We run wood-routing cells inside our customers' furniture factories, and build and maintain the machines ourselves. We need a twin-table CNC wood router with four main and four piggyback heads. An operator loads one table while the other is cut, and each piggyback brings in a second cutter without a tool change. Parts must be held with nothing on top, since cutters run all round them.

The machines travel by lorry and are erected with a small crane. They work two shifts a day in fine dust, at 5 to 40 °C. They connect to 400 V three-phase, 0.6 MPa air and a flexible 254 mm extraction duct overhead, and take our ER32 collets with 20 mm shanks.

We are steel fabricators with a small machine shop. Our mill travels 1000 mm, our grinder removes 0.6 mm at most, and our long weldments bow by up to 4 mm.

| Need | Target or limit |
|---|---|
| Volume | 20 a year |
| Factory cost | 180,000 euros |
| Area each table offers to main and piggyback cutters | 2300 × 1400 mm |
| Work surface above floor | 750 to 950 mm |
| Load, spread over a table | 250 kg |
| Like parts cut at once | 4, each 450 mm wide, 50 mm thick |
| Smallest part's underside | 0.07 m² |
| Each spindle | 12 kW continuous, 18,000 rpm |
| Travel speed | 24 m/min level, 12 m/min upright |
| Error over a part | 0.2 mm |
| Length × depth × height, without free-standing equipment and floor leads | 9.5 × 4.5 × 3.5 m |
| Heaviest lift | 3 t |
| Emergency stop (ISO 13850) | at console and loading side; no head may drop |

## Design

**What the cutters ask of the frame**

At 12 kW and 18,000 rpm a spindle gives 6.4 Nm. On a 20 mm cutter that is 6.4 / 0.01 = 640 N, so four cutters push 2.56 kN. The other load is acceleration: I want 24 m/min (400 mm/s) in 0.2 s, or 2 m/s².

**Tables move, the bridge stands still**

A travelling gantry would carry the beam and all the heads, about 4.2 t, and sweep over the operator who is loading. A table with its load is about 1.1 t. So the bridge is fixed, and two tables of 2570 × 1600 mm run under it on their own beds.

Their long side lies along the beam. Turned the other way, each bed would need the 2570 mm table plus at least as much travel, over 5.1 m against the 4.5 m allowed.

The heads sit 500 mm apart, which leaves 50 mm between 450 mm parts. For every head to reach every point, X travel would be 5170 + 1500 = 6670 mm, and the machine would fill the whole 9.5 m. I take 5400 mm. Along the beam, each point is then reached by at least one main head and its piggyback, but each head misses 135 to 635 mm at the far end of the opposite table.

**A beam that a 3 t crane can lift**

The beam is a 7600 mm welded box with a 25.4 mm front plate and 14 diaphragms. Its plates and rails come to about 2.4 t. The bridge tube with its two necks adds about 1.1 t, so beam and bridge are separate lifts, bolted together on site.

Under an estimated 1.8 t of saddle and heads, the beam sags about 0.3 mm as a simple span of 5330 mm between the necks, before the bridge below it helps. The decks are skimmed by the machine's own cutters, which takes out most of that.

**Straight rails on bowed steel**

A 4 mm bow is beyond our grinder, and the frames are too long for our mill. Outside planing of every beam and bed would work, but costs freight and machine hire twenty times a year. Instead, the seats of the X, Y and Z rails are cast in about 6 mm of steel-filled epoxy under a master straightedge. An M16 at roughly 90 kN, spread over 63 × 150 mm of rail, presses it with about 10 MPa; the resin takes 160.

The X rails are screwed from behind, so their running faces have no holes to collect dust.

**X: the screw is too long to spin**

Between its anchors the 50 mm screw is 7.8 m long. With about 44 mm at the thread's root, its safe speed is about 21.9 × 10⁷ × 44 / 7800² = 160 rpm, while a 40 mm lead needs 600. So the screw stands still and its nut turns, driven 2:1 by a toothed belt. A 22 Nm servo gives 2π × 22 × 0.9 / 0.020 = 6.2 kN; accelerating 1.8 t takes 3.6 kN.

Unsupported, the screw would sag over 10 mm even when stretched. Four sprung vee rests, 1560 mm apart, carry it, and cams on the saddle press each one down as the nut box passes.

**Y: choosing the lead**

The 40 mm table screws span 2.23 m, which allows about 1050 rpm. A lead of 25 would need 960 rpm, with under a tenth in hand. A lead of 40 gives only 3.1 kN. A lead of 32 turns at 750 rpm and gives 3.9 kN, against 2.56 kN of cutting and 2.2 kN of acceleration. The two together, 4.8 kN, draw briefly on its peak of 10.6 kN.

A fixed steel cover keeps chips off each screw. The nut's yoke passes beneath it and rises to the table on both sides. At the servo's 60 Nm peak, 10.6 kN acts 232 mm below the yoke's top joint. Two posts, each with M12 screws 90 mm apart, put 13.7 kN on a screw, well under its preload of about 40 kN.

**One Z servo, eight air strokes**

Eight servo-driven heads would add eight motors, screws and amplifiers to the cost. One Z axis sets the depth for all, and air cylinders with adjustable stops select the cutters: 150 mm of stroke for a main head, 130 mm for a piggyback. Whichever cutter of a pair works, the other stands 65 mm higher and clears 50 mm work.

The head plate with its heads weighs about 0.9 t, or 8.8 kN. Two 80 mm balance cylinders lift 5.4 kN, and the Z servo gives 12.4 kN through a 10 mm lead. An emergency stop vents the air, so the motor's brake must then hold everything: 8830 × 0.010 / 2π = 14 Nm. It wears, and must also catch a moving plate, so it is ordered for twice that, 28 Nm. Check valves hold the individual heads up.

**Spindles without coolant**

Liquid-cooled spindles would need a chiller and coolant lines through the cable chain. We build air-cooled ones round a bought frameless motor. At 88% efficiency the loss is 12 / 0.88 − 12 = 1.64 kW. A fan blows 240 m³/h down 84 gaps between the fins of an aluminium barrel, and the air warms by about 22 K. With 160 barrels a year, an extrusion die pays.

Hybrid ceramic bearings carry the hardened 42CrMo4 shaft, and a wave spring at the tail lets it grow. In each main head a baffle keeps the fan from drawing in its own exhaust.

**Holding parts and clearing dust**

Top clamps are excluded, so vacuum holds the work. At 40 kPa the smallest part is pressed down with 2.8 kN. Friction of 0.3 then resists 840 N, against 640 N from one cutter. That is too little in hand for a part that could be thrown, so on such parts the controller slows the feed to keep the spindle within 840 / 2 × 0.010 = 4.2 Nm; they take longer. The table's frame tubes double as vacuum mains under grooved phenolic tiles. An MDF spoilboard, varnished except under the parts, limits leakage; the price is a set of boards for each part pattern.

The dust manifold rides on the saddle, so one 254 mm duct follows it. Its outlet has 0.048 m² of bore. The four main branches have 0.046 m², but all eight have 0.068 m², so each branch has a gate that opens only for a working cutter.

**Made in our shop**

Frames are S235 plate and hollow section, laser-cut, plasma-cut or sawn, welded, and drilled afterwards where position matters. Joint faces small enough are ground. Nut brackets and bearing housings are milled or turned from iron bar. The rectangular-to-round duct adaptors, 80 a year, are printed in PETG, which needs no tooling. Rails, ball screws, servos, cylinders, air slides and blowers are bought.

**Cables, erection and service**

Four trunks, for signals, servos, main spindles and piggyback spindles, plug into the near column's neck. Cables to the saddle run in a 270 mm wide chain behind the beam. Vacuum hoses roll in trays beside the beds. Laid across the floor in front, the leads of the button box and the console could trip someone, so the first runs under the near bed and the second under the console's arm.

The base is bolted up and levelled first, then come beds, tables and Y drives. The bridge is squared, bolted, reamed and dowelled before the beam goes on. Saddle, X drive, head plate, manifold and hoses follow. Changing the X belt means releasing one end of the screw and threading the belt along it, which is slow work.

**Check against the brief**

The model that follows still lacks the control cabinet, the table scanners with their screen, the saddle's monitored limit and a rear fence; all hold up its release.

- Volume: the processes suit 20 a year; whether our shop has the hours is still to be worked out.
- Cost: not costed; parts and labour must be priced against the 180,000 euros before release. Cast rail seats, the single Z servo and our own spindles serve it.
- Area: met. Mains cover the full 2570 × 1600 mm; piggybacks miss a 74 mm strip at the rear, outside the 1400 mm required.
- Surface height: met, 829 mm, within 750 to 950.
- Table load: the Y drive is sized with 250 kg aboard; the sag of the table's overhanging ends is to be tested.
- Four parts: met, with 500 mm pitch and 65 mm of idle-cutter lift.
- Smallest part: to be tested, since leakage through the board lowers the grip.
- Spindles: speed and power to be tested. I estimate 139 °C in the winding in a 40 °C hall, against a limit of 155 °C.
- Speeds: met by the drive sizing, 24 and 12 m/min. The X, Y and Z servos turn at 1200, 750 and 1200 rpm, under the 1650 at which 22 Nm makes 3.8 kW.
- 0.2 mm error: the flex of beam, heads and table under 640 N a cutter must be worked out, then cut parts measured.
- Envelope: met, about 8.2 × 3.7 × 3.1 m against 9.5 × 4.5 × 3.5 m, including the cable chain at its far left.
- Heaviest lift: met, about 2.4 t against 3 t.
- Lorry: met; the longest piece, the beam with its end shelves, is 8.1 m, and a semi-trailer's bed 13.6 m.
- Emergency stop: buttons are on the console and the near bed; the brake and check valves are to be tested.
- Connections: met for air, duct and collets; missed for 400 V, which has to come through the control cabinet. Its layout, its cooling in a dusty hall at 40 °C and its cost must still be worked out.
- Two shifts a day in fine dust, at 5 to 40 °C: to be tested, once the lives of spindle bearings, rails and screws are worked out.

The main weakness is access. The tables pass 30 mm apart, less at the bumper strips and a work stop, and run close beside the guard posts, with only a low bar between the beds at the front. Someone could be crushed there, so a fixed screen must run forward along the gap and part the two loading places, within the 4.5 m of depth, and safety scanners on each side must stop that side's table before anyone reaches it or the posts; loading one table then doesn't halt the other. The screen's clearance between the tables is still to be checked, and the scanners' distances have to be worked out from the tables' stopping time. The saddle can also carry idle heads over the table being loaded, so a monitored limit on its travel must keep it on the cutting side. Behind, the tables run out 450 mm past the columns with no guard, and a fence must close that side. Until all of this is settled, the need to load one table while the other is cut is missed.

design.py (build123d, millimetres) builds the pieces and their assembly, and ends with product, the parts list, where each made piece names the folder of its shop programs. Its other words: bodies: what moves as one, the first standing still; joins: how the copies of a body hold; joints: a tree, each at 0 in the pose drawn; stops: copies that meet at the end of a range; couples: gears, screws, belts and cables; followers: pushed along until they touch; cables: drawn only; order: each copy with the way it comes from, and how far; show: about six seconds of the product at work; beside: lies by the product; slings: cloth or cord fast to two bodies; carries: the load of its use; yearly: how many are made in a year; spec: the ratings, loads, sizes and flows of such a product; drives: what moves each axis; tools: tool points with their payload. Part 1 of 7:

FILE: design.py
"""Fixed-bridge twin-table CNC wood router with four main and four piggyback heads.

X runs along the beam from its middle, Y backward from the X rail seats, Z up from the floor.
"""
import functools
import math
from collections import defaultdict, namedtuple
from contextlib import contextmanager

from build123d import *


def grid(along, across):
    """Four points on the corners of a centred rectangle."""
    return [(u * along / 2, v * across / 2) for u in (-1, 1) for v in (-1, 1)]


def circle(d, angles):
    """Points on a bolt circle."""
    return [(d / 2 * math.cos(math.radians(a)), d / 2 * math.sin(math.radians(a))) for a in angles]


def row(count, pitch):
    """Evenly spaced values about zero."""
    return [(k - (count - 1) / 2) * pitch for k in range(count)]


def around(centres, pattern):
    """A pattern repeated about each centre."""
    return [(x + u, y + v) for x, y in centres for u, v in pattern]


# ---------------------------------------------------------------- stock and standards
T1, T2, T3, T5, T6, T8, T10, T13, T16, T19 = 0.91, 1.9, 3.04, 4.76, 6.35, 7.94, 9.53, 12.7, 15.88, 19.05
GROUND_9, GROUND_16, GROUND_19, GROUND_25 = 9.1, 15.5, 18.5, 25
INCH = 25.4
# A long weldment bows by up to 4, more than a grinder takes off, and is too large for the mill. After stress relief the seat and shoulder
# of each guide are therefore cast on it in steel-filled epoxy, under a master straightedge
RESIN, SHOULDER = GROUND_25 - T19, 4
BEND_R = 3
LEAD_IN = 0.5
WASHER_THICK = {6: 1.6, 10: 2}
CLINCH_HOLE = 5.4
PITCH = {3: 0.5, 4: 0.7, 5: 0.8, 6: 1, 8: 1.25, 10: 1.5, 12: 1.75, 16: 2, 20: 2.5, 24: 3}
CLEAR = {3: 3.2, 4: 4.5, 5: 5.5, 6: 6.6, 8: 9, 10: 11, 12: 13.5, 16: 17.5, 20: 22}
CAP_HEAD = {3: (5.5, 2.5), 4: (7, 3), 5: (8.5, 4), 6: (10, 5), 8: (13, 6), 10: (16, 8), 12: (18, 10), 16: (24, 14), 20: (30, 17)}
BUTTON_HEAD = {5: (9.5, 2.75, 3), 6: (10.5, 3.3, 4)}  # across, high, key
SCREW_STANDARD = {"Cap": "ISO4762", "Button": "ISO7380"}
NIP = 0.6  # a bearing cap's flange stands off by this, so that its spigot clamps the outer rings
HEXAGON = {6: (10, 4, 5.2), 12: (18, 7.5, 10.8), 16: (24, 10, 14.8), 20: (30, 12.5, 18), 24: (36, 15, 21.5)}  # across flats, bolt head, nut
Tube = namedtuple("Tube", "w h wall")
Guide = namedtuple("Guide", "rail_w rail_h high block_w block_l along across screw tapped under")
GUIDE_65 = Guide(63, 53, 90, 126, 186, 70, 76, 16, 20, 15)  # ISO 12090 profile rail guides
GUIDE_45 = Guide(45, 38, 60, 120, 171, 80, 100, 12, 22, 9.5)
GUIDE_25 = Guide(23, 22, 40, 48, 83, 35, 35, 6, 8, 5.5)

# ---------------------------------------------------------------- axes and pose
X_TRAVEL, X_LEAD, SADDLE_X = 5400, 40, 1400
Y_OUT, Y_TRAVEL, Y_LEAD, TABLE_Y = -1550, 1900, 32, (-1550, -510)
Z_DOWN, Z_UP, Z_LEAD = 100, 200, 10
HEAD_STROKE, PIGGY_STROKE, WORKING_HEAD = 150, 130, 2
HEADS = (1, 2, 3, 4)
HEAD_X = row(len(HEADS), 500)

# ---------------------------------------------------------------- beds
BED_X, BED_HALF, BED_FRONT, BED_REAR, BED_Z = 1300, 600, -2380, 1150, 320
BED_LONG, BED_MID = BED_REAR - BED_FRONT, (BED_REAR + BED_FRONT) / 2
GIRDER = Tube(152.4, 254, 9.53)
GIRDER_X, BED_INSIDE = BED_HALF - GIRDER.w / 2, BED_HALF - GIRDER.w
BED_TOP = BED_Z + GIRDER.h + T19 + RESIN
Y_RAIL_LONG, Y_SEAT = 3430, (BED_LONG - 2 * T19, 101.6)
Y_RAIL_HOLES = [(u, 0) for u in row(33, 105)]
Y_SCREW_Z, BED_RIB_Y = 465, (-1120, -450, 220)
RIB_LOW, RIB_HIGH, BED_CABLE_WAY = 340, 515, (-390, -20)
THRUST_TOP, THRUST_FLOOR, THRUST_FLOOR_DEEP, THRUST_WEB_X = 88, -101, 250, 135  # about the Y screw
COVER_LINE = [(-349, 0), (-349, 55), (0, 75), (349, 55), (349, 0)]
COVER_Z, COVER_SCREW_UP = 612, (12, 32)
LEG_IN, LEG_OUT, LEG_SETBACK, LEG_DEEP, SOLE_Z = 475, 570, 10, 217, 39
LEG_X, LEG_Z, LEG_HIGH = (LEG_IN + LEG_OUT) / 2, SOLE_Z + INCH, BED_Z - SOLE_Z - INCH
LEG_JACK, LEG_CLAMP, LEG_POCKET, LEG_POCKET_UP = 85, 160, (64, 46, 6), 220
CLAMP_WIDE, CLAMP_ANCHOR, CLAMP_HEEL, CLAMP_BOLT_LONG, HEEL_LONG, ANCHOR_ROD_HIGH = 63.5, 70, 140, 45, 100, 115
PAD_OUTSIDE, PAD_BORE, JACK_LONG = [(130, 0, 25)], [(12, 0, 22), (26, 22, 25)], 70
TRAY_X, TRAY_FRONT, TRAY_REAR, TRAY_Z = -830, -2185, -20, LEG_Z
TRAY_LINE = [(-75, 55), (-75, T3 / 2), (75, T3 / 2), (75, 55)]
TRAY_ARM_Y, TRAY_HOLES, ARM_W = (-2155, -620, -55), [(-48, 0), (48, 0)], 50.8
BAR_Y, BAR_Z, BAR_HOLES = -2310, 480, [(0, -38), (0, 38)]
OIL_PIPE_Z, OIL_CLIP_Y, CLIP_UP, BLEED_UP = 448, [y - 480 for y in row(6, 492)], 7, 17
RAIL_CLAMPS = [(u, GUIDE_45.rail_w / 2 + 15) for u in row(16, 210)]
HATCH_AT, HATCH_HOLES, BED_BUMPERS = (222, 460), grid(280, 200), [(x, 258) for x in row(2, 2 * GIRDER_X)]
SWITCH_HOLES, SWITCH_THICK = [(-12, 0), (12, 0)], 12
OVERRUN = 5  # a limit switch trips this far past the range, and before the buffer

# ---------------------------------------------------------------- base and columns
TIE, TIE_Y, TIE_Z = Tube(508, 254, 12.7), 314, 152
TIE_BOLTS = [(u, v) for u in (-295, 295) for v in row(3, 85)]
PEDESTAL_LONG, PEDESTAL_LOW, PEDESTAL_TOP = 1400, 25, BED_Z - 2 * GROUND_19
FLANGE_IN, FLANGE_OUT = 465, 670
FLANGE_BOLTS = [(640 - FLANGE_IN, y) for y in row(4, 400)]
COLUMN_X, COLUMN_HALF, COLUMN_FRONT, COLUMN_BACK, COLUMN_LOW, COLUMN_TOP = 2885, 220, 20, 700, 30, 775
COLUMN_Y, COLUMN_DEEP = (COLUMN_FRONT + COLUMN_BACK) / 2, COLUMN_BACK - COLUMN_FRONT
WALL_Z = COLUMN_LOW + INCH
WALL_HIGH = COLUMN_TOP - GROUND_25 - WALL_Z
COLUMN_JACKS, COLUMN_CLAMP = grid(200, COLUMN_DEEP + 80), (0, -COLUMN_DEEP / 2 - 40)
STUB_LONG = COLUMN_X - COLUMN_HALF - BED_X - BED_HALF - GROUND_25

# ---------------------------------------------------------------- bridge and beam
BRIDGE, BRIDGE_Y, BEAM_Z = Tube(508, 203.2, 12.7), 395, 1240
BRIDGE_TOP, NECK_Z = BEAM_Z - GROUND_19, COLUMN_TOP + GROUND_19
NECK_HIGH, HAUNCH = BRIDGE_TOP - NECK_Z, 720
NECK_BOLTS, NECK_DOWELS, DOWEL = grid(300, 400) + grid(300, 140), [(0, -190), (0, 190)], (16, 36)
DOWEL_PRESS = DOWEL[0] - 0.03  # neck and column are reamed together once the bridge is set square and bolted
BRIDGE_PAD_X, BEAM_BOLT_FRONT, BEAM_BOLT_REAR, BEAM_BOLT_X = row(3, 1400), 100, 462, (-600, -300, 0)
PAD_BOLTS = [(-60, 0), (60, 0)]
NOZZLE_X, NOZZLE_Z = [x - 360 for x in HEAD_X], 1125
FASCIA_HIGH, NOZZLE_POCKET, NOZZLE_POCKET_AT = 178, (165, 125, 6), (30, 80)
FASCIA_POCKET, FASCIA_POCKET_AT, FASCIA_NOTCH, FASCIA_NOTCH_X = (135, 60, 6), (2465, 122), (90, 90, 6), 2600
BEAM_HALF, BEAM_DEEP, BEAM_INSIDE, FRONT_HIGH = 3800, 393.7, 368.3, 533.4
BEAM_TOP = BEAM_Z + T16 + BEAM_INSIDE + T13
FRONT_SEAM = 2200  # the long plates are butt welded from two lengths
X_RAIL_MID, X_RAIL_GAUGE = 1435, 468
BEAM_FRONT, X_SEAT_WIDE = RESIN + INCH, 80
X_RAIL_AT, X_RAIL_HOLES = row(2, BEAM_HALF), [(u, 0) for u in row(26, 150)]
TRANSIT_HOLES = around([(x - 60, 0) for x in row(2, 1400)], grid(70, 340))  # take the brackets that lock the saddle for shipping
DIAPHRAGM_X = row(14, (2 * BEAM_HALF - T13) / 13)
X_SCREW_Y, X_SCREW_UP, X_SCREW_HALF = 241, 130, 3904
X_SCREW_Z = BEAM_TOP + X_SCREW_UP
ANCHOR_LONG, ANCHOR_HALF, ANCHOR_CROWN, ANCHOR_BORE, ANCHOR_RECESS = 140, 70, 60, 40, (70, 30)
ANCHOR_END = X_SCREW_HALF + ANCHOR_LONG
ANCHOR_FLAT, ANCHOR_SET_LONG, ANCHOR_WEB_DEEP = 17, 60, 120
X_SCREW_D, STRETCH_GAP = 50, 5  # its shoulders stand clear of the anchors, and the locknuts stretch it by 0.45, to 20 kN
REST_X, REST_HALF, REST_TOP, REST_HIGH, REST_VEE, REST_SLOT = row(4, 1560), 78, -21.5, 19, 25, 2  # about the X screw
LIFTER_D, LIFTER_FLANGE, LIFTER_HOLES, LIFTER_ROD, ROLLER = 38, (76, 50, 6), [(-29, 0), (29, 0)], (22, 18), (26, 12)
ANCHOR_BOLTS, ANCHOR_FACE_HOLES = grid(90, 90), around([(0, -22)], grid(90, 104))
SHELF_LONG = 270
BELLOWS_HALF, BELLOWS_TOP, BELLOWS_LOW, PLEAT, CLOTH, PLEATS_A_BAY = 124, 113, -124, 24, 0.7, 7
BELLOWS_BAYS, BELLOWS_FLANGE, BELLOWS_LIP, TAPE = 23, 6, 132, 1.2
BELLOWS_HOLES, BELLOWS_CORNERS = [(u, 122) for u in row(3, 80)], around([(0, 20)], grid(222, 204))
OIL_WAY_AT, OIL_WAY_WIDE, OIL_WAY_DEEP = -60, 5, 4.5  # the X nut's oil line passes behind the right bellows' end frame
CHAIN_Y, CHAIN_WIDE, CHAIN_HIGH, CHAIN_PITCH, CHAIN_R, CHAIN_WALL = 695, 270, 70, 100, 185, 6
CHAIN_FIXED_X, CHAIN_BEND_X, CHAIN_SEAT_Z = -300, -1900, 2345
CHAIN_TRAY_LINE = [(-150, 60), (-150, T3 / 2), (150, T3 / 2), (150, 60)]
CHAIN_TRAY_LONG, CHAIN_TRAY_Z, CHAIN_TRAY_HOLES = 1900, 1625, grid(1400, 200)
CHAIN_FOOT_HOLES = [(0, -105), (0, 105)]

# ---------------------------------------------------------------- tables
TABLE_W, TABLE_D, FRAME, EDGE = 2570, 1600, Tube(63.5, 63.5, 4.76), Tube(63.5, 63.5, 6.35)
RUNNER_Z, RUNNER_HIGH, RUNNER_WIDE = BED_TOP + GUIDE_45.high + RESIN, 2 * INCH, 139.7
TABLE_Z = RUNNER_Z + RUNNER_HIGH
MAIN_Y, TABLE_RIB_X, Y_BLOCKS = TABLE_D / 4, row(3, 700), row(2, 1040)
DECK_Z, DECK_THICK, BOARD_THICK = TABLE_Z + FRAME.h + T6, 25, 18
BOARD_TOP = DECK_Z + DECK_THICK + BOARD_THICK
TILE_X, TILE_W, TILE_D, TILE_HOLES, TILE_BORE, TILE_SINK = row(3, 857), 856, 799, grid(700, 620), 12.5, 11
GROOVE_X, GROOVE_Y, GROOVE_W, GROOVE_DEEP, PORT_D = row(7, 130), row(7, 120), 9.525, 4, 25
INLET_PAD, ELBOW_SEAL, SEAL_GROOVE, PORT_SEAL_D = (116, 80), (44, 2.5), (3.3, 2), 60
STOP_X, SIDE_STOP_Y, STOP_UP, STOP_HOLES = row(5, 430), 445, 13, [(-26, 0), (26, 0)]
STRIP, STRIP_UP, STRIP_LONG, STRIP_END = (24, 6), 10, {"Long": 600, "Short": 290}, 50
STRIPS = [("Short", -650), ("Long", -15), ("Short", 650)]
FLAP_LINE, FLAP_LONG, FLAP_HOLES = [(-T2 / 2, 40), (-T2 / 2, -5), (-25, -30), (-25, -125)], 206, [(u, 22) for u in row(2, 140)]
YOKE_HALF, YOKE_W, YOKE_THICK, POST_X, POST_W, POST_HOLES = 432, 152.4, 63, 400, 76.2, [(0, -45), (0, 45)]
WORK_HIGH, SMALL_RING, LARGE_RING = 55, (460, 350), (620, 470)
SMALL_RINGS = ([(-970, -460), (860, -450), (500, 70)], [(-960, -440), (830, -450)])
LARGE_RINGS = ([(-90, -460)], [(-100, -460)])

# ---------------------------------------------------------------- screw drives
MOTOR_NM, MOTOR_PEAK_NM, SCREW_EFFICIENCY = 22, 60, 0.9
MOTOR_SQUARE, MOTOR_SPIGOT, MOTOR_SHAFT, MOTOR_FLANGE = 174, 114.3, (35, 79), 20
MOTOR_BOLTS, MOTOR_PLATE, MOTOR_PLATE_HOLES = circle(200, range(45, 360, 90)), (240, 190), grid(210, 80)
SERVO_LONG, BRAKE_SERVO_LONG, TOOLING_HOLES = 215, 250, circle(160, range(0, 360, 90))
MOTOR_REACH, SCREW_END, COUPLING_Z = 260, 175, 135
STAND_PITCH, STAND_WEB_Y, STAND_WEB_HIGH, FOOT_BOLTS, NUT_WAY = 210, -72, 230, grid(140, 90), 100
HOUSING_SEAT, TAIL_SEAT = 78, 80  # the thrust housing is located; the tail housing is set to the screw
HOUSING_OUTSIDE, HOUSING_BORE = [(HOUSING_SEAT - 0.04, -30, 0), (112, 0, 15)], [(54, -30, -18), (62, -18, 15)]
CAP_OUTSIDE, CAP_BORE = [(61.9, -3 - NIP, 0), (112, 0, 16)], [(54, -3 - NIP, 16)]
HOUSING_BOLTS = circle(96, range(30, 360, 60))
BUFFER_REACH, BUFFER_GAP, Z_BUFFER_GAP, BUFFER_SQUEEZE = 60, 25, 10, 15
X_BUFFER_D, X_BUFFER_LONG, X_NUT_REACH, STOP_TUBE = 90, 40, 80, (57.15, 3)
NUT_D, NUT_LONG, NUT_FLANGE, NUT_BOLTS = 63, 150, (93, 14), circle(78, [a + b for a in (0, 180) for b in row(4, 30)])  # DIN 69051
BRACKET_HALF, BRACKET_CROWN, BRACKET_LONG, BRACKET_BOLTS, Y_BRACKET_REACH = 60, 56, 70, grid(90, 40), 60
Z_BRACKET_LONG, Z_BRACKET_BOLTS, NUT_RELIEF, OIL_PORT_DEEP = 140, grid(80, 100), 66, 8
Y_NUT = 65  # from the table's middle to the nut's flange
Y_FIXED = Y_OUT + Y_TRAVEL + Y_NUT + NUT_FLANGE[1] + BUFFER_GAP + BUFFER_REACH
Y_TAIL = Y_OUT + Y_NUT - NUT_LONG - BUFFER_GAP - BUFFER_REACH
X_NUT_BOLTS, PULLEY_BOLTS = circle(138, range(0, 360, 60)), circle(72, range(0, 360, 60))
MOTOR_TEETH, NUT_TEETH, BELT_PITCH, BELT_CENTRES, BELT_TAKE_UP, PULLEY_WIDE, PULLEY_GAP = 32, 64, 8, 285, 16, 40, 3
PULLEY_Z, PULLEY_FLANGE = -GROUND_25 - PULLEY_GAP, 2  # both pulleys run clear of the drive cheek

# ---------------------------------------------------------------- saddle
SADDLE_HALF, SADDLE_LOW, SADDLE_TOP, SADDLE_BACK = 710, 1090, 2190, -GUIDE_65.high
SADDLE_FRONT, SADDLE_HIGH = SADDLE_BACK - GROUND_19, SADDLE_TOP - GROUND_19 - SADDLE_LOW
X_BLOCKS = around([(0, X_RAIL_MID - SADDLE_LOW)], grid(1200, X_RAIL_GAUGE))
Z_POST, Z_RAIL_X, Z_RAIL_LONG, Z_RAIL_MID = Tube(101.6, 101.6, 9.53), 470, 860, 1740
Z_RAIL_HOLES = [(u, 0) for u in row(8, 105)]
Z_SEAT_Y, Z_SEAT_WIDE = SADDLE_FRONT - Z_POST.h - T19 - RESIN, 57.15
Z_SCREW_Y, Z_FIXED = -180, SADDLE_TOP + GROUND_19
Z_NUT = Z_FIXED - BUFFER_REACH - Z_BUFFER_GAP - Z_UP - NUT_FLANGE[1]
Z_TAIL = Z_NUT - NUT_LONG - Z_DOWN - Z_BUFFER_GAP - BUFFER_REACH
CHEEK_X, CHEEK_REAR, CHEEK_TOP, CHEEK_LOW = 150, 140, 393, -100  # about the X screw
CHEEK_FACE, CHEEK_ROOT, CHEEK_CHIN = CHEEK_X + T19, SADDLE_BACK - X_SCREW_Y, -25
CHEEK_SPAN = (-CHEEK_X, CHEEK_FACE - GROUND_25)
CAM_IN, CAM_HIGH, CAM_RAMP, CAM_TIP, NUT_WALL_TOP = 80, 30, 225, -10, 110
NUT_ROOM, CHEEK_LEDGE = CAM_IN + T10, CHEEK_LOW + CAM_HIGH + 2
GUARD_TOP_HOLE, GUARD_REAR_HOLE = -200, 0
RAM_BORE, RAM_SQUARE, RAM_ROD, RAM_BOSS, RAM_HOLES, END_CAP = 80, 95, 25, 45, grid(72, 72), 44  # ISO 15552
BALANCE_SPARE = Z_BUFFER_GAP + BUFFER_SQUEEZE
BALANCE_STROKE = Z_DOWN + Z_UP + 2 * BALANCE_SPARE
ROD_THREAD, ROD_THREAD_LONG, JAM_NUT_HIGH, BALANCER_LONG, HEAD_RAM_LONG = (20, 1.5), 40, 10, 128 + BALANCE_STROKE, 128 + 160
BALANCER_X, BALANCER_Y, LUG_Z, LUG_GAP = 330, -200, 1925, 10
Z_SWITCHES, Z_SWITCH_THREAD = [(-BALANCER_X, z) for z in (LUG_Z - INCH - Z_DOWN - OVERRUN, LUG_Z + Z_UP + OVERRUN)], (12, 1)
ARM_X, ARM_WIDE, ARM_FLOOR_Z = -650, 110, 2230
STRAP_LINE, STRAP_Z, STRAP_WIDE = [(-T3 / 2, -200), (-T3 / 2, 22), (-180, 22)], 2555, 50
OILER_HOLES, HUB_AT, HUB_HOLES = [(-45, 1395), (-45, 1520)], (-600, 2030), [(0, -83), (0, 83)]
JUNCTION_AT, JUNCTION_HOLES, VALVES_AT, VALVE_HOLES = (-400, 2030), [(-112, 0), (112, 0)], (600, 2022), [(0, -130), (0, 130)]
BOARD, BOARD_HOLES, BOARD_UP = (150, 90, 1.6), [(u, v) for u in row(3, 69) for v in row(2, 78)], 12
CHANNEL_X, TERMINAL_Y, SUPPLY_AT = [x + u for x in row(2, 58) for u in row(4, 12.5)], 37, (-68, 20)
JUNCTION_WAY_UP, HUB_SOCKETS = 40, [(u, v) for v in row(5, 30) for u in row(2, 28)]

# ---------------------------------------------------------------- head plate and heads
RUNNER_Y = Z_SEAT_Y - GUIDE_45.high
PLATE_BACK = RUNNER_Y - RESIN - T19 - FRAME.w
PLATE_FRONT = PLATE_BACK - GROUND_19
PLATE_HALF, PLATE_LOW, PLATE_TOP, Z_BLOCKS = 865, 1390, 2120, (1530, 1855)
LOWER_RIB_Z, SPINE_WIDE, SPINE_THICK = PLATE_LOW + 45, 127, 50.4
HEAD_RAIL_X, HEAD_RAIL_LONG, HEAD_RAIL_MID, HEAD_BLOCKS = 60, 540, 1665, (1610, 1870)
HEAD_RAIL_HOLES = [(u, 0) for u in row(9, 60)]
SLIDE_BACK = PLATE_FRONT - GUIDE_25.high
SLIDE_FRONT = SLIDE_BACK - GROUND_16
HEAD_HALF, HEAD_LOW, HEAD_TOP, HEAD_FRONT = 114, 1180, 1930, -676
HEAD_RAM_Y, SHELF_BOLTS, HEAD_VENTS, HEAD_CABLE_WAY = -490, grid(140, 32), (250, 385, 455, 605), (-58, -10)
VENT_EYES, HEAD_SIDE_HOLES, PLUG_WELD_UP = (18, 18, 13, 13), around([(-43, 469)], grid(57, 90)), 60
EXHAUST_WINDOW, EXHAUST_WINDOW_UP, BAFFLE_GAP = (130, 100, 20), 125, 2
RIB_Y = PLATE_BACK + FRAME.w / 2
DUCT, DUCT_LONG, DUCT_PAD, DRIVER_HOLE = Tube(203.2, 63.5, 6.35), 650, (176, 620), 8.5
DUCT_Y, PAD_FRONT = HEAD_FRONT + DUCT.h / 2, HEAD_FRONT - GROUND_9
MAIN_STUB, MAIN_STUB_Y, ADAPTOR_HIGH, PIGGY_STUB, PIGGY_STUB_Y = 127, -612, 135, 88.9, -118
HOOD_STUB_HIGH, SEAT_FILLET = 35, 10
STOP_OUTSIDE, STOP_BORE = [(52, 0, 70)], [(RAM_ROD + 1, 0, 45), (ROD_THREAD[0], 45, 70)]
STOP_FLATS, STOP_FLATS_LONG = 46, 18
SLIDE_HOLES, SLIDE_THICK = around([(0, 325)], grid(146, 540)), 59
PIGGY_LOW = HEAD_LOW + PIGGY_STROKE / 2  # whichever cutter works, the other stands 65 higher and clears the work
HANDWHEEL_UP, HANDWHEEL_OUT = 672, 275
SEAT_REACH, SEAT_R, SEAT_HALF, SEAT_EAR, SEAT_HIGH = 80, 66, 96, 25, 50
SEAT_BOLTS, HOOD_HOLES = around([(0, SEAT_HIGH / 2)], grid(170, 26)), [(-45, 68), (45, 68)]
SEAT_REAR_BOLTS = around([(0, SEAT_HIGH / 2)], grid(114, 26))  # a main spindle is screwed from behind its slide
MAIN_SPINDLE_Y, PIGGY_SPINDLE_Y = SLIDE_FRONT - SEAT_REACH, PAD_FRONT - SLIDE_THICK - SEAT_REACH
MAIN_HOOD, MAIN_HOOD_Y, PIGGY_HOOD_D, PIGGY_HOOD_Y, BRUSH_HIGH, PIGGY_BRUSH_HIGH = (228, 234, 30), -26, 280, -38, 100, 70

# ---------------------------------------------------------------- spindle, inside
NOSE_D, NOSE_FLANGE_D, BARREL_D, SHROUD_D, STATOR_D = 96, 130, 140, 142, 106.09
NOSE_OUTSIDE, NOSE_BORE = [(NOSE_D - 0.04, -55, 0), (NOSE_FLANGE_D, 0, 18), (99.98, 18, 23)], [(68, -55, -22), (61, -22, 23)]
NOSE_CAP_OUTSIDE, NOSE_CAP_BORE = [(95, -63, -55 - NIP), (67.9, -55 - NIP, -52)], [(46.6, -63, -55), (61, -55, -52)]
BARREL_LOW, BARREL_NECK, BARREL_TOP = 18, 44, 215
BARREL_OUTSIDE, BARREL_BORE = [(NOSE_FLANGE_D, BARREL_LOW, BARREL_NECK), (BARREL_D, BARREL_NECK, BARREL_TOP)], [(100, BARREL_LOW, 75), (106, 75, BARREL_TOP)]
TAIL_OUTSIDE, TAIL_BORE = [(105.98, 210, BARREL_TOP), (SHROUD_D, BARREL_TOP, 245)], [(52, 210, 239), (30, 239, 245)]
SHAFT_OUTSIDE = [(40, -95, -76), (46, -76, -52), (40.01, -52, -24), (40, -24, -8), (38, -8, 75), (36.04, 75, 185), (31, 185, 221), (25.01, 221, 237)]
SHAFT_BORE = [(32, -95, -65, 23.57), (22, -65, -55)]  # ER32 cone, ISO 15488
SHAFT_RELIEFS, RELIEF_D, RELIEF_W, SHAFT_THREAD = (-80, -25), 37.6, 4, (40, 1.5)
FLATS_ACROSS, FLATS_END = 41, -65
SECTOR = 120
LANDS = range(90, 360, SECTOR)  # the solid ribs among the barrel's fins, which take its screws; the first looks backward
SPINDLE_BOLTS, BARREL_SCREWS, NOSE_CAP_SCREWS = circle(116, range(45, 360, 90)), circle(117, LANDS), circle(82, (60, 180, 300))
LEAD_HOLE, LEAD_D, NOSE_SINK_D, NOSE_SINK, FAN_HIGH = (-40, 0), 19, 9.5, 6, 130
FIN_ROOT_D, FIN_PITCH, FIN_GAPS, GAP_ROOT, GAP_MOUTH = 112, 4, 28, 2.2, 3.4  # the pitch in degrees, the gaps of one sector
AIRWAY_W, AIRWAY_CIRCLE, AIRWAY_ARC, AIRWAY_ANGLES = 12.7, 125, 100, [land + SECTOR / 2 for land in LANDS]
EXHAUST_SLOT, EXHAUST_Z, EXHAUST_ANGLES = (20, 11), 34, [a for a in range(0, 360, 15) if a not in LANDS]
SHROUD_SCREW_Z = (70, 180)
GRILLE_CIRCLES, GRILLE_W, GRILLE_ARC, GRILLE_ANGLES = (53, 72, 91), 8, 118, (-71, 71)
STATOR_SET_AT, STATOR_SET_LONG, SOCKET_HIGH = (LANDS[2], 130), 16, 35
CUTTER_D, CUTTER_EDGE, CUTTER_TIP = 20, 60, -175

# ---------------------------------------------------------------- manifold
MANIFOLD_X, MANIFOLD_Y, MANIFOLD_Z, MANIFOLD_DEEP = -25, -820, 2820, 290
MANIFOLD_LINE = [(-833, 0), (-833, 287), (742, 287), (856, 172), (818, 50), (818, 0)]
GATE_X, GATE_HOLES, GATE_HIGH, GATE_COLLAR = row(8, 205), grid(160, 170), 100, 60
OUTLET_D, OUTLET_UP, VENT_D = 254, 144, 9
POST, POST_X_AT, POST_Y, POST_JOINT, POST_TOP = Tube(101.6, 152.4, 4.76), 500, -205, 2630, 3036
POST_BOLTS = grid(140, 130)

# ---------------------------------------------------------------- boxes, console and guards
BOX_DEEP, BOX_HALF, BOX_Y, BOX_LOW, BOX_HIGH = 252, 300, 328, 67, 866
BOX_LINE = [(0, -BOX_HALF), (-BOX_DEEP, -BOX_HALF), (-BOX_DEEP, BOX_HALF), (0, BOX_HALF)]
WINDOW, WINDOW_AT, BOX_BOLTS = (425, 627, 45), (-35, 446), around([(-35, 350)], grid(360, 340))
PANE_HOLES = [(u, v) for u in (-228, 228) for v in row(3, 328)] + [(0, -328), (0, 328)]
AIR_UNIT_AT, LUBRICATOR_AT, UNIT_HOLES = (-35, 640), (-35, 300), [(-135, 0), (135, 0)]
LID_HOLES, BOX_GLAND, GLAND_HOLE, PANE_THICK = [(-170, y) for y in (130, 185, 240)] + [(-100, y) for y in (130, 185, 240)], (-170, 107), 28, 4
CONNECTOR_AT, CONNECTOR_HOLES, EARTH_AT = (-3290, 1160), [(-85, 0), (85, 0)], (122, 20)
SOCKET_PITCH, SIGNALS, SERVOS, MAINS, PIGGYBACKS = 80, 0, 1, 2, 3  # the sockets from below
CONSOLE_AT, CONSOLE_WIDE, CONSOLE_ARM, CONSOLE_ARM_Z = (3360, -1390, 950), 525, Tube(101.6, 76.2, 6.35), 476  # over 500 from the table's edge, ISO 13854
CONSOLE_POST_D, CONSOLE_COLLAR, CONSOLE_OVERHANG = 88.9, (139.7, 15 / 16 * INCH, 54), 80
CONSOLE_BACK, CONSOLE_FRONT, CONSOLE_HIGH = 155, -196, 412
CONSOLE_HOOD_LINE = [(CONSOLE_BACK, CONSOLE_HIGH), (-80, CONSOLE_HIGH), (CONSOLE_FRONT, 62), (CONSOLE_FRONT, T2)]
CONSOLE_PAN_LINE = [(CONSOLE_FRONT - T2 / 2, T2 / 2), (CONSOLE_BACK + T2 / 2, T2 / 2), (CONSOLE_BACK + T2 / 2, CONSOLE_HIGH + T2 / 2)]
CONSOLE_BOLTS, CONSOLE_ROOT_BOLTS, PANEL, PANEL_HOLES = grid(110, 110), [(u, v) for u in row(3, 80) for v in row(2, 150)], (476, 336), grid(452, 312)
PENDANT_X, PENDANT_Z, PENDANT_HOLES, PENDANT_LEAN, STALK_LONG = -240, 460, [(-48, 0), (48, 0)], 40, 150
STALK, BUTTON_BOX_HOLES = Tube(50.8, 50.8, 3), [(-60, 0), (60, 0)]
PANEL_STOP, BOX_STOP = (165, -80), (60, -28)
HANDLE_AT, HANDLE_SPAN, HANDLE_LEAN = (-5, 200), 180, 70
PIPE_D, PIPE_WALL, GUARD_OUT, GUARD_IN, GUARD_FRONT, GUARD_RAIL_Z = 21.3, 4.8, 3975, 2635, -830, (325, 762)
GUARD_BACK, GUARD_HIGH, GUARD_UPRIGHT_Z = COLUMN_FRONT - T6 - PIPE_D / 2, 776, 305
GUARD_PLATE_AT, GUARD_PLATE_HOLES = (-150, 719), [(-28, -44), (28, -4)]
GUARD_LUG_AT, GUARD_LUG_HOLES = [(188, 719), (188, 360)], [(0, -40), (0, 10)]
PUMP_AT, CABINET_PLUG, AIR_PLUG = [(-1550, 2700), (1366, 2700)], (-4150, 1900), (-4680, 1640, 14)

# ---------------------------------------------------------------- materials and finishes
STEEL, SHEET, IRON, ALLOY = "mild steel S235", "steel DC01", "cast iron", "aluminium 6061-T6"
WHITE, GREY, YELLOW, BLACK = "#f0e6dc paint", "#a9a6a2 paint", "#eebc3c paint", "blackened steel"
RIGHT, LEFT, BACK, FRONT, UP, DOWN = (1, 0, 0), (-1, 0, 0), (0, 1, 0), (0, -1, 0), (0, 0, 1), (0, 0, -1)
CUT = Mode.SUBTRACT
PIECES = {}


def made(name, material=STEEL, finish=WHITE, **more):
    """Enters a made piece in the parts list."""
    PIECES[name] = {"folder": name.lower().replace(" ", "_"), "material": material, "finish": finish, **more}
    return functools.cache


def bought(name, sold_as, grams, material="steel", finish="steel", **more):
    """Enters a bought piece in the parts list."""
    PIECES[name] = {"bought": sold_as, "grams": grams, "material": material, "finish": finish, **more}
    return functools.cache


def threads(d, points, z0, z1, male=False, pitch=None):
    return [{"male": male, "d": d, "pitch": pitch or PITCH[d], "from": [x, y, z0], "to": [x, y, z1]} for x, y in points]


def rod_thread(z0, z1, male=False):
    return threads(ROD_THREAD[0], [(0, 0)], z0, z1, male, ROD_THREAD[1])


# ---------------------------------------------------------------- features, each on the open BuildPart
CENTRE = [(0, 0)]


def block(x0, x1, y0, y1, z0, z1, mode=Mode.ADD):
    with Locations(((x0 + x1) / 2, (y0 + y1) / 2, (z0 + z1) / 2)):
        Box(abs(x1 - x0), abs(y1 - y0), abs(z1 - z0), mode=mode)


def slab(long, wide, thick, z=0):
    """A centred rectangular plate."""
    block(-long / 2, long / 2, -wide / 2, wide / 2, z, z + thick)


def prism(corners, thick, plane=Plane.XY, mode=Mode.ADD):
    with BuildSketch(plane) as shape:
        Polygon(*corners, align=None)
    extrude(shape.sketch, thick, dir=plane.z_dir, mode=mode)


def rounded(size, centres, thick, plane=Plane.XY, mode=Mode.ADD):
    """Pads or windows with round corners; size is (long, wide, radius)."""
    with BuildSketch(plane) as shape:
        with Locations(*centres):
            RectangleRounded(*size)
    extrude(shape.sketch, thick, dir=plane.z_dir, mode=mode)


def curved_slots(d, wide, arc, angles, z0, z1):
    """Slots with round ends along a circle, one about each angle."""
    with BuildLine() as middle:
        CenterArc((0, 0), d / 2, -arc / 2, arc)
    with BuildSketch(Plane.XY.offset(z0)) as shape:
        for angle in angles:
            SlotArc(middle.wire(), wide, rotation=angle)
    extrude(shape.sketch, z1 - z0, dir=UP, mode=CUT)


def rods(d, points, z0, z1, plane=Plane.XY, mode=Mode.ADD):
    with Locations(*[plane.location * Pos(x, y, (z0 + z1) / 2) for x, y in points]):
        Cylinder(d / 2, abs(z1 - z0), mode=mode)


def holes(d, points, z0, z1, plane=Plane.XY):
    rods(d, points, z0, z1, plane, CUT)


def blind_taps(d, points, deep, plane, fine=None):
    """Tapped holes sunk into a face, each with its core hole and drill point."""
    core, drilled = round(d - (fine or PITCH[d]), 1), deep + 3 * PITCH[d]
    holes(d, points, -deep, 0, plane)
    holes(core, points, -drilled, 0, plane)
    with Locations(*[plane.location * Pos(x, y, -drilled - 0.15 * core) for x, y in points]):
        Cone(0, core / 2, 0.3 * core, mode=CUT)


def box_tube(tube, long):
    """A hollow section along X, centred."""
    with BuildSketch(Plane.YZ) as shape:
        RectangleRounded(tube.w, tube.h, 2 * tube.wall)
        RectangleRounded(tube.w - 2 * tube.wall, tube.h - 2 * tube.wall, tube.wall, mode=CUT)
    extrude(shape.sketch, long / 2, both=True)


def pipe(d, wall, long):
    rods(d, CENTRE, 0, long)
    holes(d - 2 * wall, CENTRE, 0, long)


def mitre(x, angle):
    """Cuts off the end beyond x, slanted by the angle toward +Y."""
    side = math.copysign(1, x)
    split(bisect_by=Plane((x, 0, 0), z_dir=(-side, side * math.tan(math.radians(angle)), 0)))


def folded(line, thick, long, plane=Plane.XY):
    """Sheet bent along its middle line."""
    with BuildSketch(plane) as shape:
        with BuildLine():
            FilletPolyline(*line, radius=BEND_R + thick / 2)
        trace(line_width=thick)
    extrude(shape.sketch, long, dir=plane.z_dir)


def half_section(outside, bore, lead_in=LEAD_IN):
    """(r, z) round a turned piece whose steps are (d, z0, z1) or (d0, z0, z1, d1); outer corners get a lead-in."""
    def stairs(steps):
        return [p for s in steps for p in ((s[0] / 2, s[1]), (s[3 if len(s) > 3 else 0] / 2, s[2]))]

    low, high, inner = outside[0][1], outside[-1][2], stairs(bore)
    if not inner:
        inner = [(0, low), (0, high)]
    if inner[0][1] > low:
        inner = [(0, low), (0, inner[0][1])] + inner
    if inner[-1][1] < high:
        inner += [(0, inner[-1][1]), (0, high)]
    corners, points = [Vector(p) for p in stairs(outside) + inner[::-1]], []
    for a, b, c in zip(corners[-1:] + corners, corners, corners[1:] + corners[:1]):
        come, go = b - a, c - b
        if lead_in and b.X and come.cross(go).Z > 0 and min(come.length, go.length) > 2 * lead_in:
            points += [b - come.normalized() * lead_in, b + go.normalized() * lead_in]
        else:
            points.append(b)
    return [(p.X, p.Y) for p in points]


def turned(outside, bore=(), lead_in=0, mode=Mode.ADD):
    with BuildSketch(Plane.XZ) as shape:
        Polygon(*half_section(outside, bore, lead_in), align=None)
    revolve(shape.sketch, Axis.Z, mode=mode)


def polygon_bar(across, sides, z0, z1, mode=Mode.ADD):
    with BuildSketch(Plane.XY.offset(z0)) as shape:
        RegularPolygon(across / 2, sides, major_radius=False, rotation=0 if sides == 6 else 180 / sides)
    extrude(shape.sketch, z1 - z0, mode=mode)


def radial(angle, z):
    """A plane on the Z axis that looks outward at an angle."""
    return Plane((0, 0, z), UP, (math.cos(math.radians(angle)), math.sin(math.radians(angle)), 0))


def mirrored(half):
    """The whole outline of a plate that is symmetric about its Y axis."""
    return half + [(-x, y) for x, y in reversed(half)]


def tail_seat(thick):
    holes(TAIL_SEAT, CENTRE, 0, thick)
    holes(8, HOUSING_BOLTS, 0, thick)


def bracket_seat(thick):
    """The way for a ball nut, and the bolt holes of a motor bracket."""
    holes(NUT_WAY, CENTRE, 0, thick)
    holes(CLEAR[12], FOOT_BOLTS, 0, thick)


# ================================================================ base and columns
@made("Pedestal side")
def make_pedestal_side():
    with BuildPart() as p:
        block(-PEDESTAL_LONG / 2, PEDESTAL_LONG / 2, PEDESTAL_LOW - TIE_Z, PEDESTAL_TOP - TIE_Z, 0, GROUND_25)
        holes(16, around([(TIE_Y, 0)], TIE_BOLTS), 0, GROUND_25)
        holes(100, [(TIE_Y, 0)], 0, GROUND_25)
    return p.part


@made("Pedestal wall")
def make_pedestal_wall():
    with BuildPart() as p:
        block(GROUND_25 - BED_HALF, BED_HALF - GROUND_25, 0, PEDESTAL_TOP - PEDESTAL_LOW, 0, T13)
    return p.part


def joint_flange(hole):
    with BuildPart() as p:
        block(0, FLANGE_OUT - FLANGE_IN, -PEDESTAL_LONG / 2, PEDESTAL_LONG / 2, 0, GROUND_19)
        holes(hole, FLANGE_BOLTS, 0, GROUND_19)
    return p.part


@made("Pedestal flange")
def make_pedestal_flange():
    return joint_flange(16)


@made("Bed flange")
def make_bed_flange():
    return joint_flange(CLEAR[16])


@made("Middle tie")
def make_middle_tie():
    with BuildPart() as p:
        box_tube(TIE, 2 * (BED_X - BED_HALF - GROUND_25))
    return p.part


@made("Tie flange")
def make_tie_flange():
    with BuildPart() as p:
        slab(TIE.w + 140, TIE.h + 6, GROUND_25)
        holes(CLEAR[16], TIE_BOLTS, 0, GROUND_25)
        holes(100, CENTRE, 0, GROUND_25)
    return p.part


@made("Column stub")
def make_column_stub():
    with BuildPart() as p:
        box_tube(TIE, STUB_LONG)
    return p.part


@made("Stub gusset")
def make_stub_gusset():
    with BuildPart() as p:
        prism([(0, 0), (300, 0), (300, 15), (15, 240), (0, 240)], T16)
    return p.part


@made("Column foot")
def make_column_foot():
    edge = COLUMN_DEEP / 2
    with BuildPart() as p:
        prism(mirrored([(150, -edge - 80), (150, -edge), (COLUMN_HALF, -edge), (COLUMN_HALF, edge), (150, edge), (150, edge + 80)]), INCH)
        holes(24, COLUMN_JACKS, 0, INCH)
        holes(12, [COLUMN_CLAMP], 0, INCH)
        rounded((260, 460, 40), CENTRE, INCH, mode=CUT)
    return p.part


@made("Column front")
def make_column_front():
    fixings = around([GUARD_PLATE_AT], GUARD_PLATE_HOLES) + around(GUARD_LUG_AT, GUARD_LUG_HOLES)
    with BuildPart() as p:
        block(-COLUMN_HALF, COLUMN_HALF, 0, WALL_HIGH, 0, T16)
        holes(8, around([(0, -WALL_Z)], fixings), 0, T16)
    return p.part


@made("Column console front")
def make_column_console_front():
    with BuildPart() as p:
        add(make_column_front())
        holes(8, around([(0, CONSOLE_ARM_Z - WALL_Z)], CONSOLE_ROOT_BOLTS), 0, T16)
    return p.part


@made("Column back")
def make_column_back():
    with BuildPart() as p:
        block(-COLUMN_HALF, COLUMN_HALF, 0, WALL_HIGH, 0, T16)
    return p.part


@made("Column side")
def make_column_side():
    with BuildPart() as p:
        block(T16 - COLUMN_DEEP / 2, COLUMN_DEEP / 2 - T16, 0, WALL_HIGH, 0, T16)
    return p.part


@made("Column service side")
def make_column_service_side():
    with BuildPart() as p:
        add(make_column_side())
        holes(8, around([(BOX_Y - COLUMN_Y, BOX_LOW - WALL_Z)], BOX_BOLTS), 0, T16)
    return p.part


@made("Column top")
def make_column_top():
    neck = [(0, BRIDGE_Y - COLUMN_Y)]
    with BuildPart() as p:
        slab(2 * COLUMN_HALF, COLUMN_DEEP, GROUND_25)
        holes(20, around(neck, NECK_BOLTS), 0, GROUND_25)
        holes(DOWEL_PRESS, around(neck, NECK_DOWELS), 0, GROUND_25)
        holes(150, neck, 0, GROUND_25)
    return p.part


@made("Levelling pad", finish=BLACK)
def make_levelling_pad():
    with BuildPart() as p:
        turned(PAD_OUTSIDE, PAD_BORE, LEAD_IN)
    return p.part


@made("Anchor clamp", finish=BLACK)
def make_anchor_clamp():  # a strap from the machine's foot to a heel screw, which the floor anchor draws down between them
    with BuildPart() as p:
        block(-25, CLAMP_HEEL + 25, -CLAMP_WIDE / 2, CLAMP_WIDE / 2, 0, INCH)
        holes(CLEAR[12], CENTRE, 0, INCH)
        holes(CLEAR[20], [(CLAMP_ANCHOR, 0)], 0, INCH)
        holes(16, [(CLAMP_HEEL, 0)], 0, INCH)
    return p.part


# ================================================================ beds
Y_SWITCHES = [(y, Y_SCREW_Z + Y_BRACKET_REACH + 12) for y in (Y_OUT - YOKE_W / 2 - OVERRUN, Y_OUT + Y_TRAVEL + YOKE_W / 2 + OVERRUN)]
SWITCH_FIXING = (1, 4, around(Y_SWITCHES, SWITCH_HOLES))
CLIP_FIXING = (-1, 6, [(y, OIL_PIPE_Z) for y in OIL_CLIP_Y])
BAR_FIXING = (8, around([(BAR_Y, BAR_Z)], BAR_HOLES))


def girder(*fixings):
    """A bed's side girder; a fixing is its wall (1 right, -1 left), a thread, and points in the machine's y and z."""
    with BuildPart() as p:
        box_tube(GIRDER, BED_LONG - 2 * T19)
        for wall, d, points in fixings:
            holes(d, around([(-BED_MID, -BED_Z - GIRDER.h / 2)], points), 0, wall * GIRDER.w, Plane.XZ)
    return p.part


@made("Near outer girder")
def make_near_outer_girder():
    return girder(SWITCH_FIXING, CLIP_FIXING)


@made("Near inner girder")
def make_near_inner_girder():
    return girder((1, *BAR_FIXING))


@made("Far inner girder")
def make_far_inner_girder():
    return girder(SWITCH_FIXING, CLIP_FIXING, (-1, *BAR_FIXING))


@made("Far outer girder")
def make_far_outer_girder():
    return girder()


@made("Y rail seat")
def make_y_rail_seat():
    with BuildPart() as p:
        slab(*Y_SEAT, T19)
        holes(12, Y_RAIL_HOLES, 0, T19)
    return p.part


@made("Y master seat")
def make_y_master_seat():
    with BuildPart() as p:
        add(make_y_rail_seat())
        holes(6, RAIL_CLAMPS, 0, T19)
    return p.part


@made("Rail stop", finish=BLACK)
def make_rail_stop():  # a row of these keeps the master rail against its shoulder; with its screw it passes 1.4 under the blocks
    with BuildPart() as p:
        rounded((30, 30, 2), CENTRE, T5)
        holes(CLEAR[6], CENTRE, 0, T5)
    return p.part


@made("Bed hatch", SHEET)
def make_bed_hatch():
    with BuildPart() as p:
        rounded((304, 224, 4), CENTRE, T2)
        holes(CLEAR[5], HATCH_HOLES, 0, T2)
    return p.part


@made("Bed front")
def make_bed_front():
    with BuildPart() as p:
        block(-BED_HALF, BED_HALF, 0, BED_TOP - BED_Z, 0, T19)
        holes(8, around([(PENDANT_X, PENDANT_Z - BED_Z)], PENDANT_HOLES) + BED_BUMPERS, 0, T19)
        hatch = around([(0, -BED_Z)], [HATCH_AT])
        rounded((240, 160, 20), hatch, T19, mode=CUT)
        holes(5, around(hatch, HATCH_HOLES), 0, T19)
    return p.part


@made("Bed rear")
def make_bed_rear():
    with BuildPart() as p:
        block(-BED_HALF, BED_HALF, BED_Z - Y_SCREW_Z, BED_TOP - Y_SCREW_Z, 0, T19)
        rounded((170, 170, 20), CENTRE, T19, mode=CUT)  # passes the ball screw, its bearings and a driver
        holes(40, [BED_CABLE_WAY], 0, T19)
    return p.part


@made("Bed rib")
def make_bed_rib():  # notched for the nut bracket
    low, high = RIB_LOW - Y_SCREW_Z, RIB_HIGH - Y_SCREW_Z
    with BuildPart() as p:
        prism(mirrored([(BED_INSIDE, low), (BED_INSIDE, high), (110, high), (70, -BRACKET_CROWN - 10)]), T13)
        holes(40, [BED_CABLE_WAY], 0, T13)
    return p.part


def screw_rib(thick):
    block(-BED_INSIDE, BED_INSIDE, RIB_LOW - Y_SCREW_Z, THRUST_TOP, 0, thick)


@made("Bearing rib")
def make_bearing_rib():  # carries the screw's floating tail
    with BuildPart() as p:
        screw_rib(GROUND_19)
        tail_seat(GROUND_19)
    return p.part


@made("Thrust rib")
def make_thrust_rib():  # with two webs, a floor and the bed's rear plate it makes a box that takes the table's thrust
    with BuildPart() as p:
        screw_rib(GROUND_25)
        bracket_seat(GROUND_25)
        holes(40, [BED_CABLE_WAY], 0, GROUND_25)
    return p.part

@made("Thrust web")
def make_thrust_web():
    with BuildPart() as p:
        block(0, BED_REAR - T19 - Y_FIXED + GROUND_19, THRUST_FLOOR, THRUST_TOP, 0, T13)
    return p.part


@made("Thrust floor")
def make_thrust_floor():  # hands the thrust to both girders in shear
    with BuildPart() as p:
        block(-BED_INSIDE, BED_INSIDE, 0, THRUST_FLOOR_DEEP, 0, T13)
    return p.part


@made("Leg arch")
def make_leg_arch():
    with BuildPart() as p:
        block(-LEG_OUT, LEG_OUT, 0, LEG_HIGH, 0, T13)
        rounded((2 * LEG_IN, 350, 55), CENTRE, T13, mode=CUT)
        rounded(LEG_POCKET, [(x, LEG_POCKET_UP) for x in row(3, LEG_X)], T13, mode=CUT)
    return p.part


@made("Leg inner side")
def make_leg_inner_side():
    with BuildPart() as p:
        prism([(0, 0), (LEG_DEEP, 0), (LEG_DEEP, 110), (LEG_DEEP + 50, 150), (LEG_DEEP + 58, LEG_HIGH), (0, LEG_HIGH)], T13)
    return p.part


@made("Leg outer side")
def make_leg_outer_side():
    with BuildPart() as p:
        add(make_leg_inner_side())
        rounded((160, 232, 12), [(115, 0)], T13, mode=CUT)  # pocket for the jack screw
    return p.part


@made("Leg back")
def make_leg_back():
    with BuildPart() as p:
        block(LEG_IN - LEG_X, LEG_OUT - LEG_X, 0, 108, 0, T13)
    return p.part


@made("Leg sole")
def make_leg_sole():
    with BuildPart() as p:
        block(LEG_IN - LEG_X, LEG_OUT - LEG_X, -T13, LEG_DEEP + T13, 0, INCH)
        holes(24, [(0, LEG_JACK)], 0, INCH)
        holes(12, [(0, LEG_CLAMP)], 0, INCH)
    return p.part


@made("Cover gable", finish=GREY)
def make_cover_gable():
    half, eaves, ridge = COVER_LINE[-1][0] - T2 / 2, COVER_LINE[1][1], COVER_LINE[2][1]
    with BuildPart() as p:
        prism(mirrored([(half, BED_TOP - COVER_Z), (half, eaves - 6), (half - 5, eaves - 1.5), (5, ridge - 2)]), T19)
        for side in (-1, 1):
            blind_taps(6, [(up, 0) for up in COVER_SCREW_UP], 13, Plane((side * half, 0, T19 / 2), BACK, (side, 0, 0)))
    return p.part


@made("Way cover", SHEET, GREY)
def make_way_cover():  # two lengths butt welded
    with BuildPart() as p:
        folded(COVER_LINE, T2, BED_LONG / 2)
        holes(CLEAR[6], [(up, (BED_LONG - T19) / 2) for up in COVER_SCREW_UP], -BED_HALF, BED_HALF, Plane.YZ)
    return p.part


@made("Hose tray", SHEET)
def make_hose_tray():
    with BuildPart() as p:
        folded(TRAY_LINE, T3, TRAY_REAR - TRAY_FRONT)
        holes(CLEAR[6], around([(0, TRAY_REAR - y) for y in TRAY_ARM_Y], TRAY_HOLES), -T3, 0, Plane.XZ)
    return p.part


def tray_arm(reach, points):
    """A flat bar that carries a tray; its root lies at +X."""
    with BuildPart() as p:
        block(min(x for x, _ in points) - 20, reach, -ARM_W / 2, ARM_W / 2, 0, T19)
        holes(6, points, 0, T19)
    return p.part


@made("Leg tray arm")
def make_leg_tray_arm():
    return tray_arm(-TRAY_X - LEG_OUT, TRAY_HOLES)


@made("Pedestal tray arm")
def make_pedestal_tray_arm():
    return tray_arm(-TRAY_X - BED_HALF, TRAY_HOLES)


@made("Tray gusset")
def make_tray_gusset():
    with BuildPart() as p:
        prism([(0, 0), (0, 105), (-15, 105), (-170, 12), (-170, 0)], T10)
    return p.part


@made("Barrier bar", finish=YELLOW)
def make_barrier_bar():
    with BuildPart() as p:
        pipe(38.1, 3, 2 * (BED_X - BED_HALF - T6))
    return p.part


@made("Barrier plate", finish=YELLOW)
def make_barrier_plate():
    with BuildPart() as p:
        rounded((60, 110, 8), CENTRE, T6)
        holes(CLEAR[8], BAR_HOLES + CENTRE, 0, T6)
    return p.part


# ================================================================ tables
def strip_holes(kind):
    return [(u, 0) for u in row(2, STRIP_LONG[kind] - 2 * STRIP_END)]


def table_edge(long, stops):
    """A mitred edge tube whose outer wall is at -Y."""
    with BuildPart() as p:
        box_tube(EDGE, long + FRAME.w)
        for side in (-1, 1):
            mitre(side * (long - FRAME.w) / 2, -side * 45)
        holes(6, around([(u, STOP_UP) for u in stops], STOP_HOLES), 0, FRAME.w, Plane.XZ)
    return p.part


@made("Table long edge")
def make_table_long_edge():
    return table_edge(TABLE_W, STOP_X)


@made("Table short edge")
def make_table_short_edge():
    with BuildPart() as p:
        add(table_edge(TABLE_D, [-SIDE_STOP_Y]))
        for kind, u in STRIPS:
            holes(5, around([(u, STRIP_UP)], strip_holes(kind)), 0, FRAME.w, Plane.XZ)
    return p.part


@made("Vacuum main")
def make_vacuum_main():  # a frame tube that feeds three tiles
    with BuildPart() as p:
        box_tube(FRAME, TABLE_W - 2 * FRAME.w)
        holes(PORT_D, [(x, 0) for x in TILE_X], 0, FRAME.h)
        holes(PORT_D, [(x, 0) for x in TABLE_RIB_X], -FRAME.w, FRAME.w, Plane.XZ)
    return p.part


@made("Vacuum inlet main")
def make_vacuum_inlet_main():
    with BuildPart() as p:
        add(make_vacuum_main())
        holes(40, [(TRAY_X, 0)], -FRAME.h, 0)
    return p.part


@made("Inlet pad")
def make_inlet_pad():  # welded tight all round; its screw holes are blind
    with BuildPart() as p:
        slab(*INLET_PAD, T19)
        holes(40, CENTRE, 0, T19)
        blind_taps(6, TRAY_HOLES, 11, Plane.XY.offset(T19))
    return p.part


@made("Table middle rib")
def make_table_middle_rib():  # links the two mains
    with BuildPart() as p:
        box_tube(FRAME, 2 * MAIN_Y - FRAME.w)
    return p.part


@made("Table outer rib")
def make_table_outer_rib():
    with BuildPart() as p:
        box_tube(FRAME, TABLE_D / 2 - MAIN_Y - 1.5 * FRAME.w)
    return p.part


RUNNER_HOLES = around([(0, y) for y in Y_BLOCKS], grid(GUIDE_45.across, GUIDE_45.along))
YOKE_HOLES = around([(-POST_X, 0), (POST_X, 0)], POST_HOLES)
YOKE_BRACKET_HOLES = around([(0, Y_NUT - BRACKET_LONG / 2)], BRACKET_BOLTS)


@made("Table skin")
def make_table_skin():
    tiles = [(x, MAIN_Y) for x in TILE_X]
    below = around([(-GIRDER_X, 0), (GIRDER_X, 0)], RUNNER_HOLES) + YOKE_HOLES
    with BuildPart() as p:
        block(-TABLE_W / 2, TABLE_W / 2, 0, TABLE_D / 2, 0, T6)
        holes(PORT_SEAL_D + 1, tiles, 0, T6)
        holes(6, around(tiles, TILE_HOLES), 0, T6)
        holes(28, [(x, y) for x, y in below if y > 0], 0, T6)  # a driver reaches the screws below
    return p.part


@made("Table runner")
def make_table_runner():
    with BuildPart() as p:
        slab(RUNNER_WIDE, 1230, RUNNER_HIGH)
        holes(CLEAR[12], RUNNER_HOLES, 0, RUNNER_HIGH)
        blind_taps(6, FLAP_HOLES, 13, Plane((-RUNNER_WIDE / 2, Y_BLOCKS[0], 0), FRONT, LEFT))
    return p.part


@made("Chip flap", SHEET, "#3a3028 paint")
def make_chip_flap():  # keeps chips off the front block
    with BuildPart() as p:
        folded(FLAP_LINE, T2, FLAP_LONG)
        holes(CLEAR[6], [(v, FLAP_LONG / 2 + u) for u, v in FLAP_HOLES], -T2, 0, Plane.YZ)
    return p.part


@made("Table tie bar")
def make_table_tie_bar():
    with BuildPart() as p:
        slab(2 * GIRDER_X - RUNNER_WIDE, YOKE_W, GROUND_19)
        holes(CLEAR[12], YOKE_HOLES, 0, GROUND_19)
    return p.part


@made("Yoke bar")
def make_yoke_bar():  # passes under the way cover, and keeps the nut square to its screw
    with BuildPart() as p:
        slab(2 * YOKE_HALF, YOKE_W, YOKE_THICK)
        holes(CLEAR[12], YOKE_BRACKET_HOLES, 0, YOKE_THICK)
    return p.part


@made("Yoke post")
def make_yoke_post():
    high = TABLE_Z - GROUND_19 - (Y_SCREW_Z + Y_BRACKET_REACH + YOKE_THICK)
    with BuildPart() as p:
        slab(POST_W, 139.7, high)
        blind_taps(12, POST_HOLES, 25, Plane.XY.offset(high))
    return p.part


@made("Deck tile", "phenolic laminate", "#2a1c18 plastic")
def make_deck_tile():  # six tiles a table
    with BuildPart() as p:
        slab(TILE_W, TILE_D, DECK_THICK)
        with BuildSketch(Plane.XY.offset(DECK_THICK)):
            with Locations(*[(0, y) for y in GROOVE_Y]):
                SlotCenterToCenter(2 * GROOVE_X[-1], GROOVE_W)
            with Locations(*[(x, 0) for x in GROOVE_X]):
                SlotCenterToCenter(2 * GROOVE_Y[-1], GROOVE_W, rotation=90)
        extrude(amount=-GROOVE_DEEP, mode=CUT)
        holes(PORT_D, CENTRE, 0, DECK_THICK)
        holes(CLEAR[6], TILE_HOLES, 0, DECK_THICK)
        holes(TILE_BORE, TILE_HOLES, DECK_THICK - TILE_SINK, DECK_THICK)
    return p.part


@made("Spoilboard", "MDF", "walnut")
def make_spoilboard():  # top and edges are sealed with varnish except under the blanks, so that the vacuum acts only there
    with BuildPart() as p:
        slab(TILE_W, TABLE_D, BOARD_THICK)
    return p.part


@made("Work stop", finish=BLACK)
def make_work_stop():
    with BuildPart() as p:
        prism(mirrored([(42, -13), (42, 13), (13, 13), (13, 68), (24, 72), (24, 86)]), T10)
        holes(CLEAR[6], STOP_HOLES, 0, T10)
    return p.part
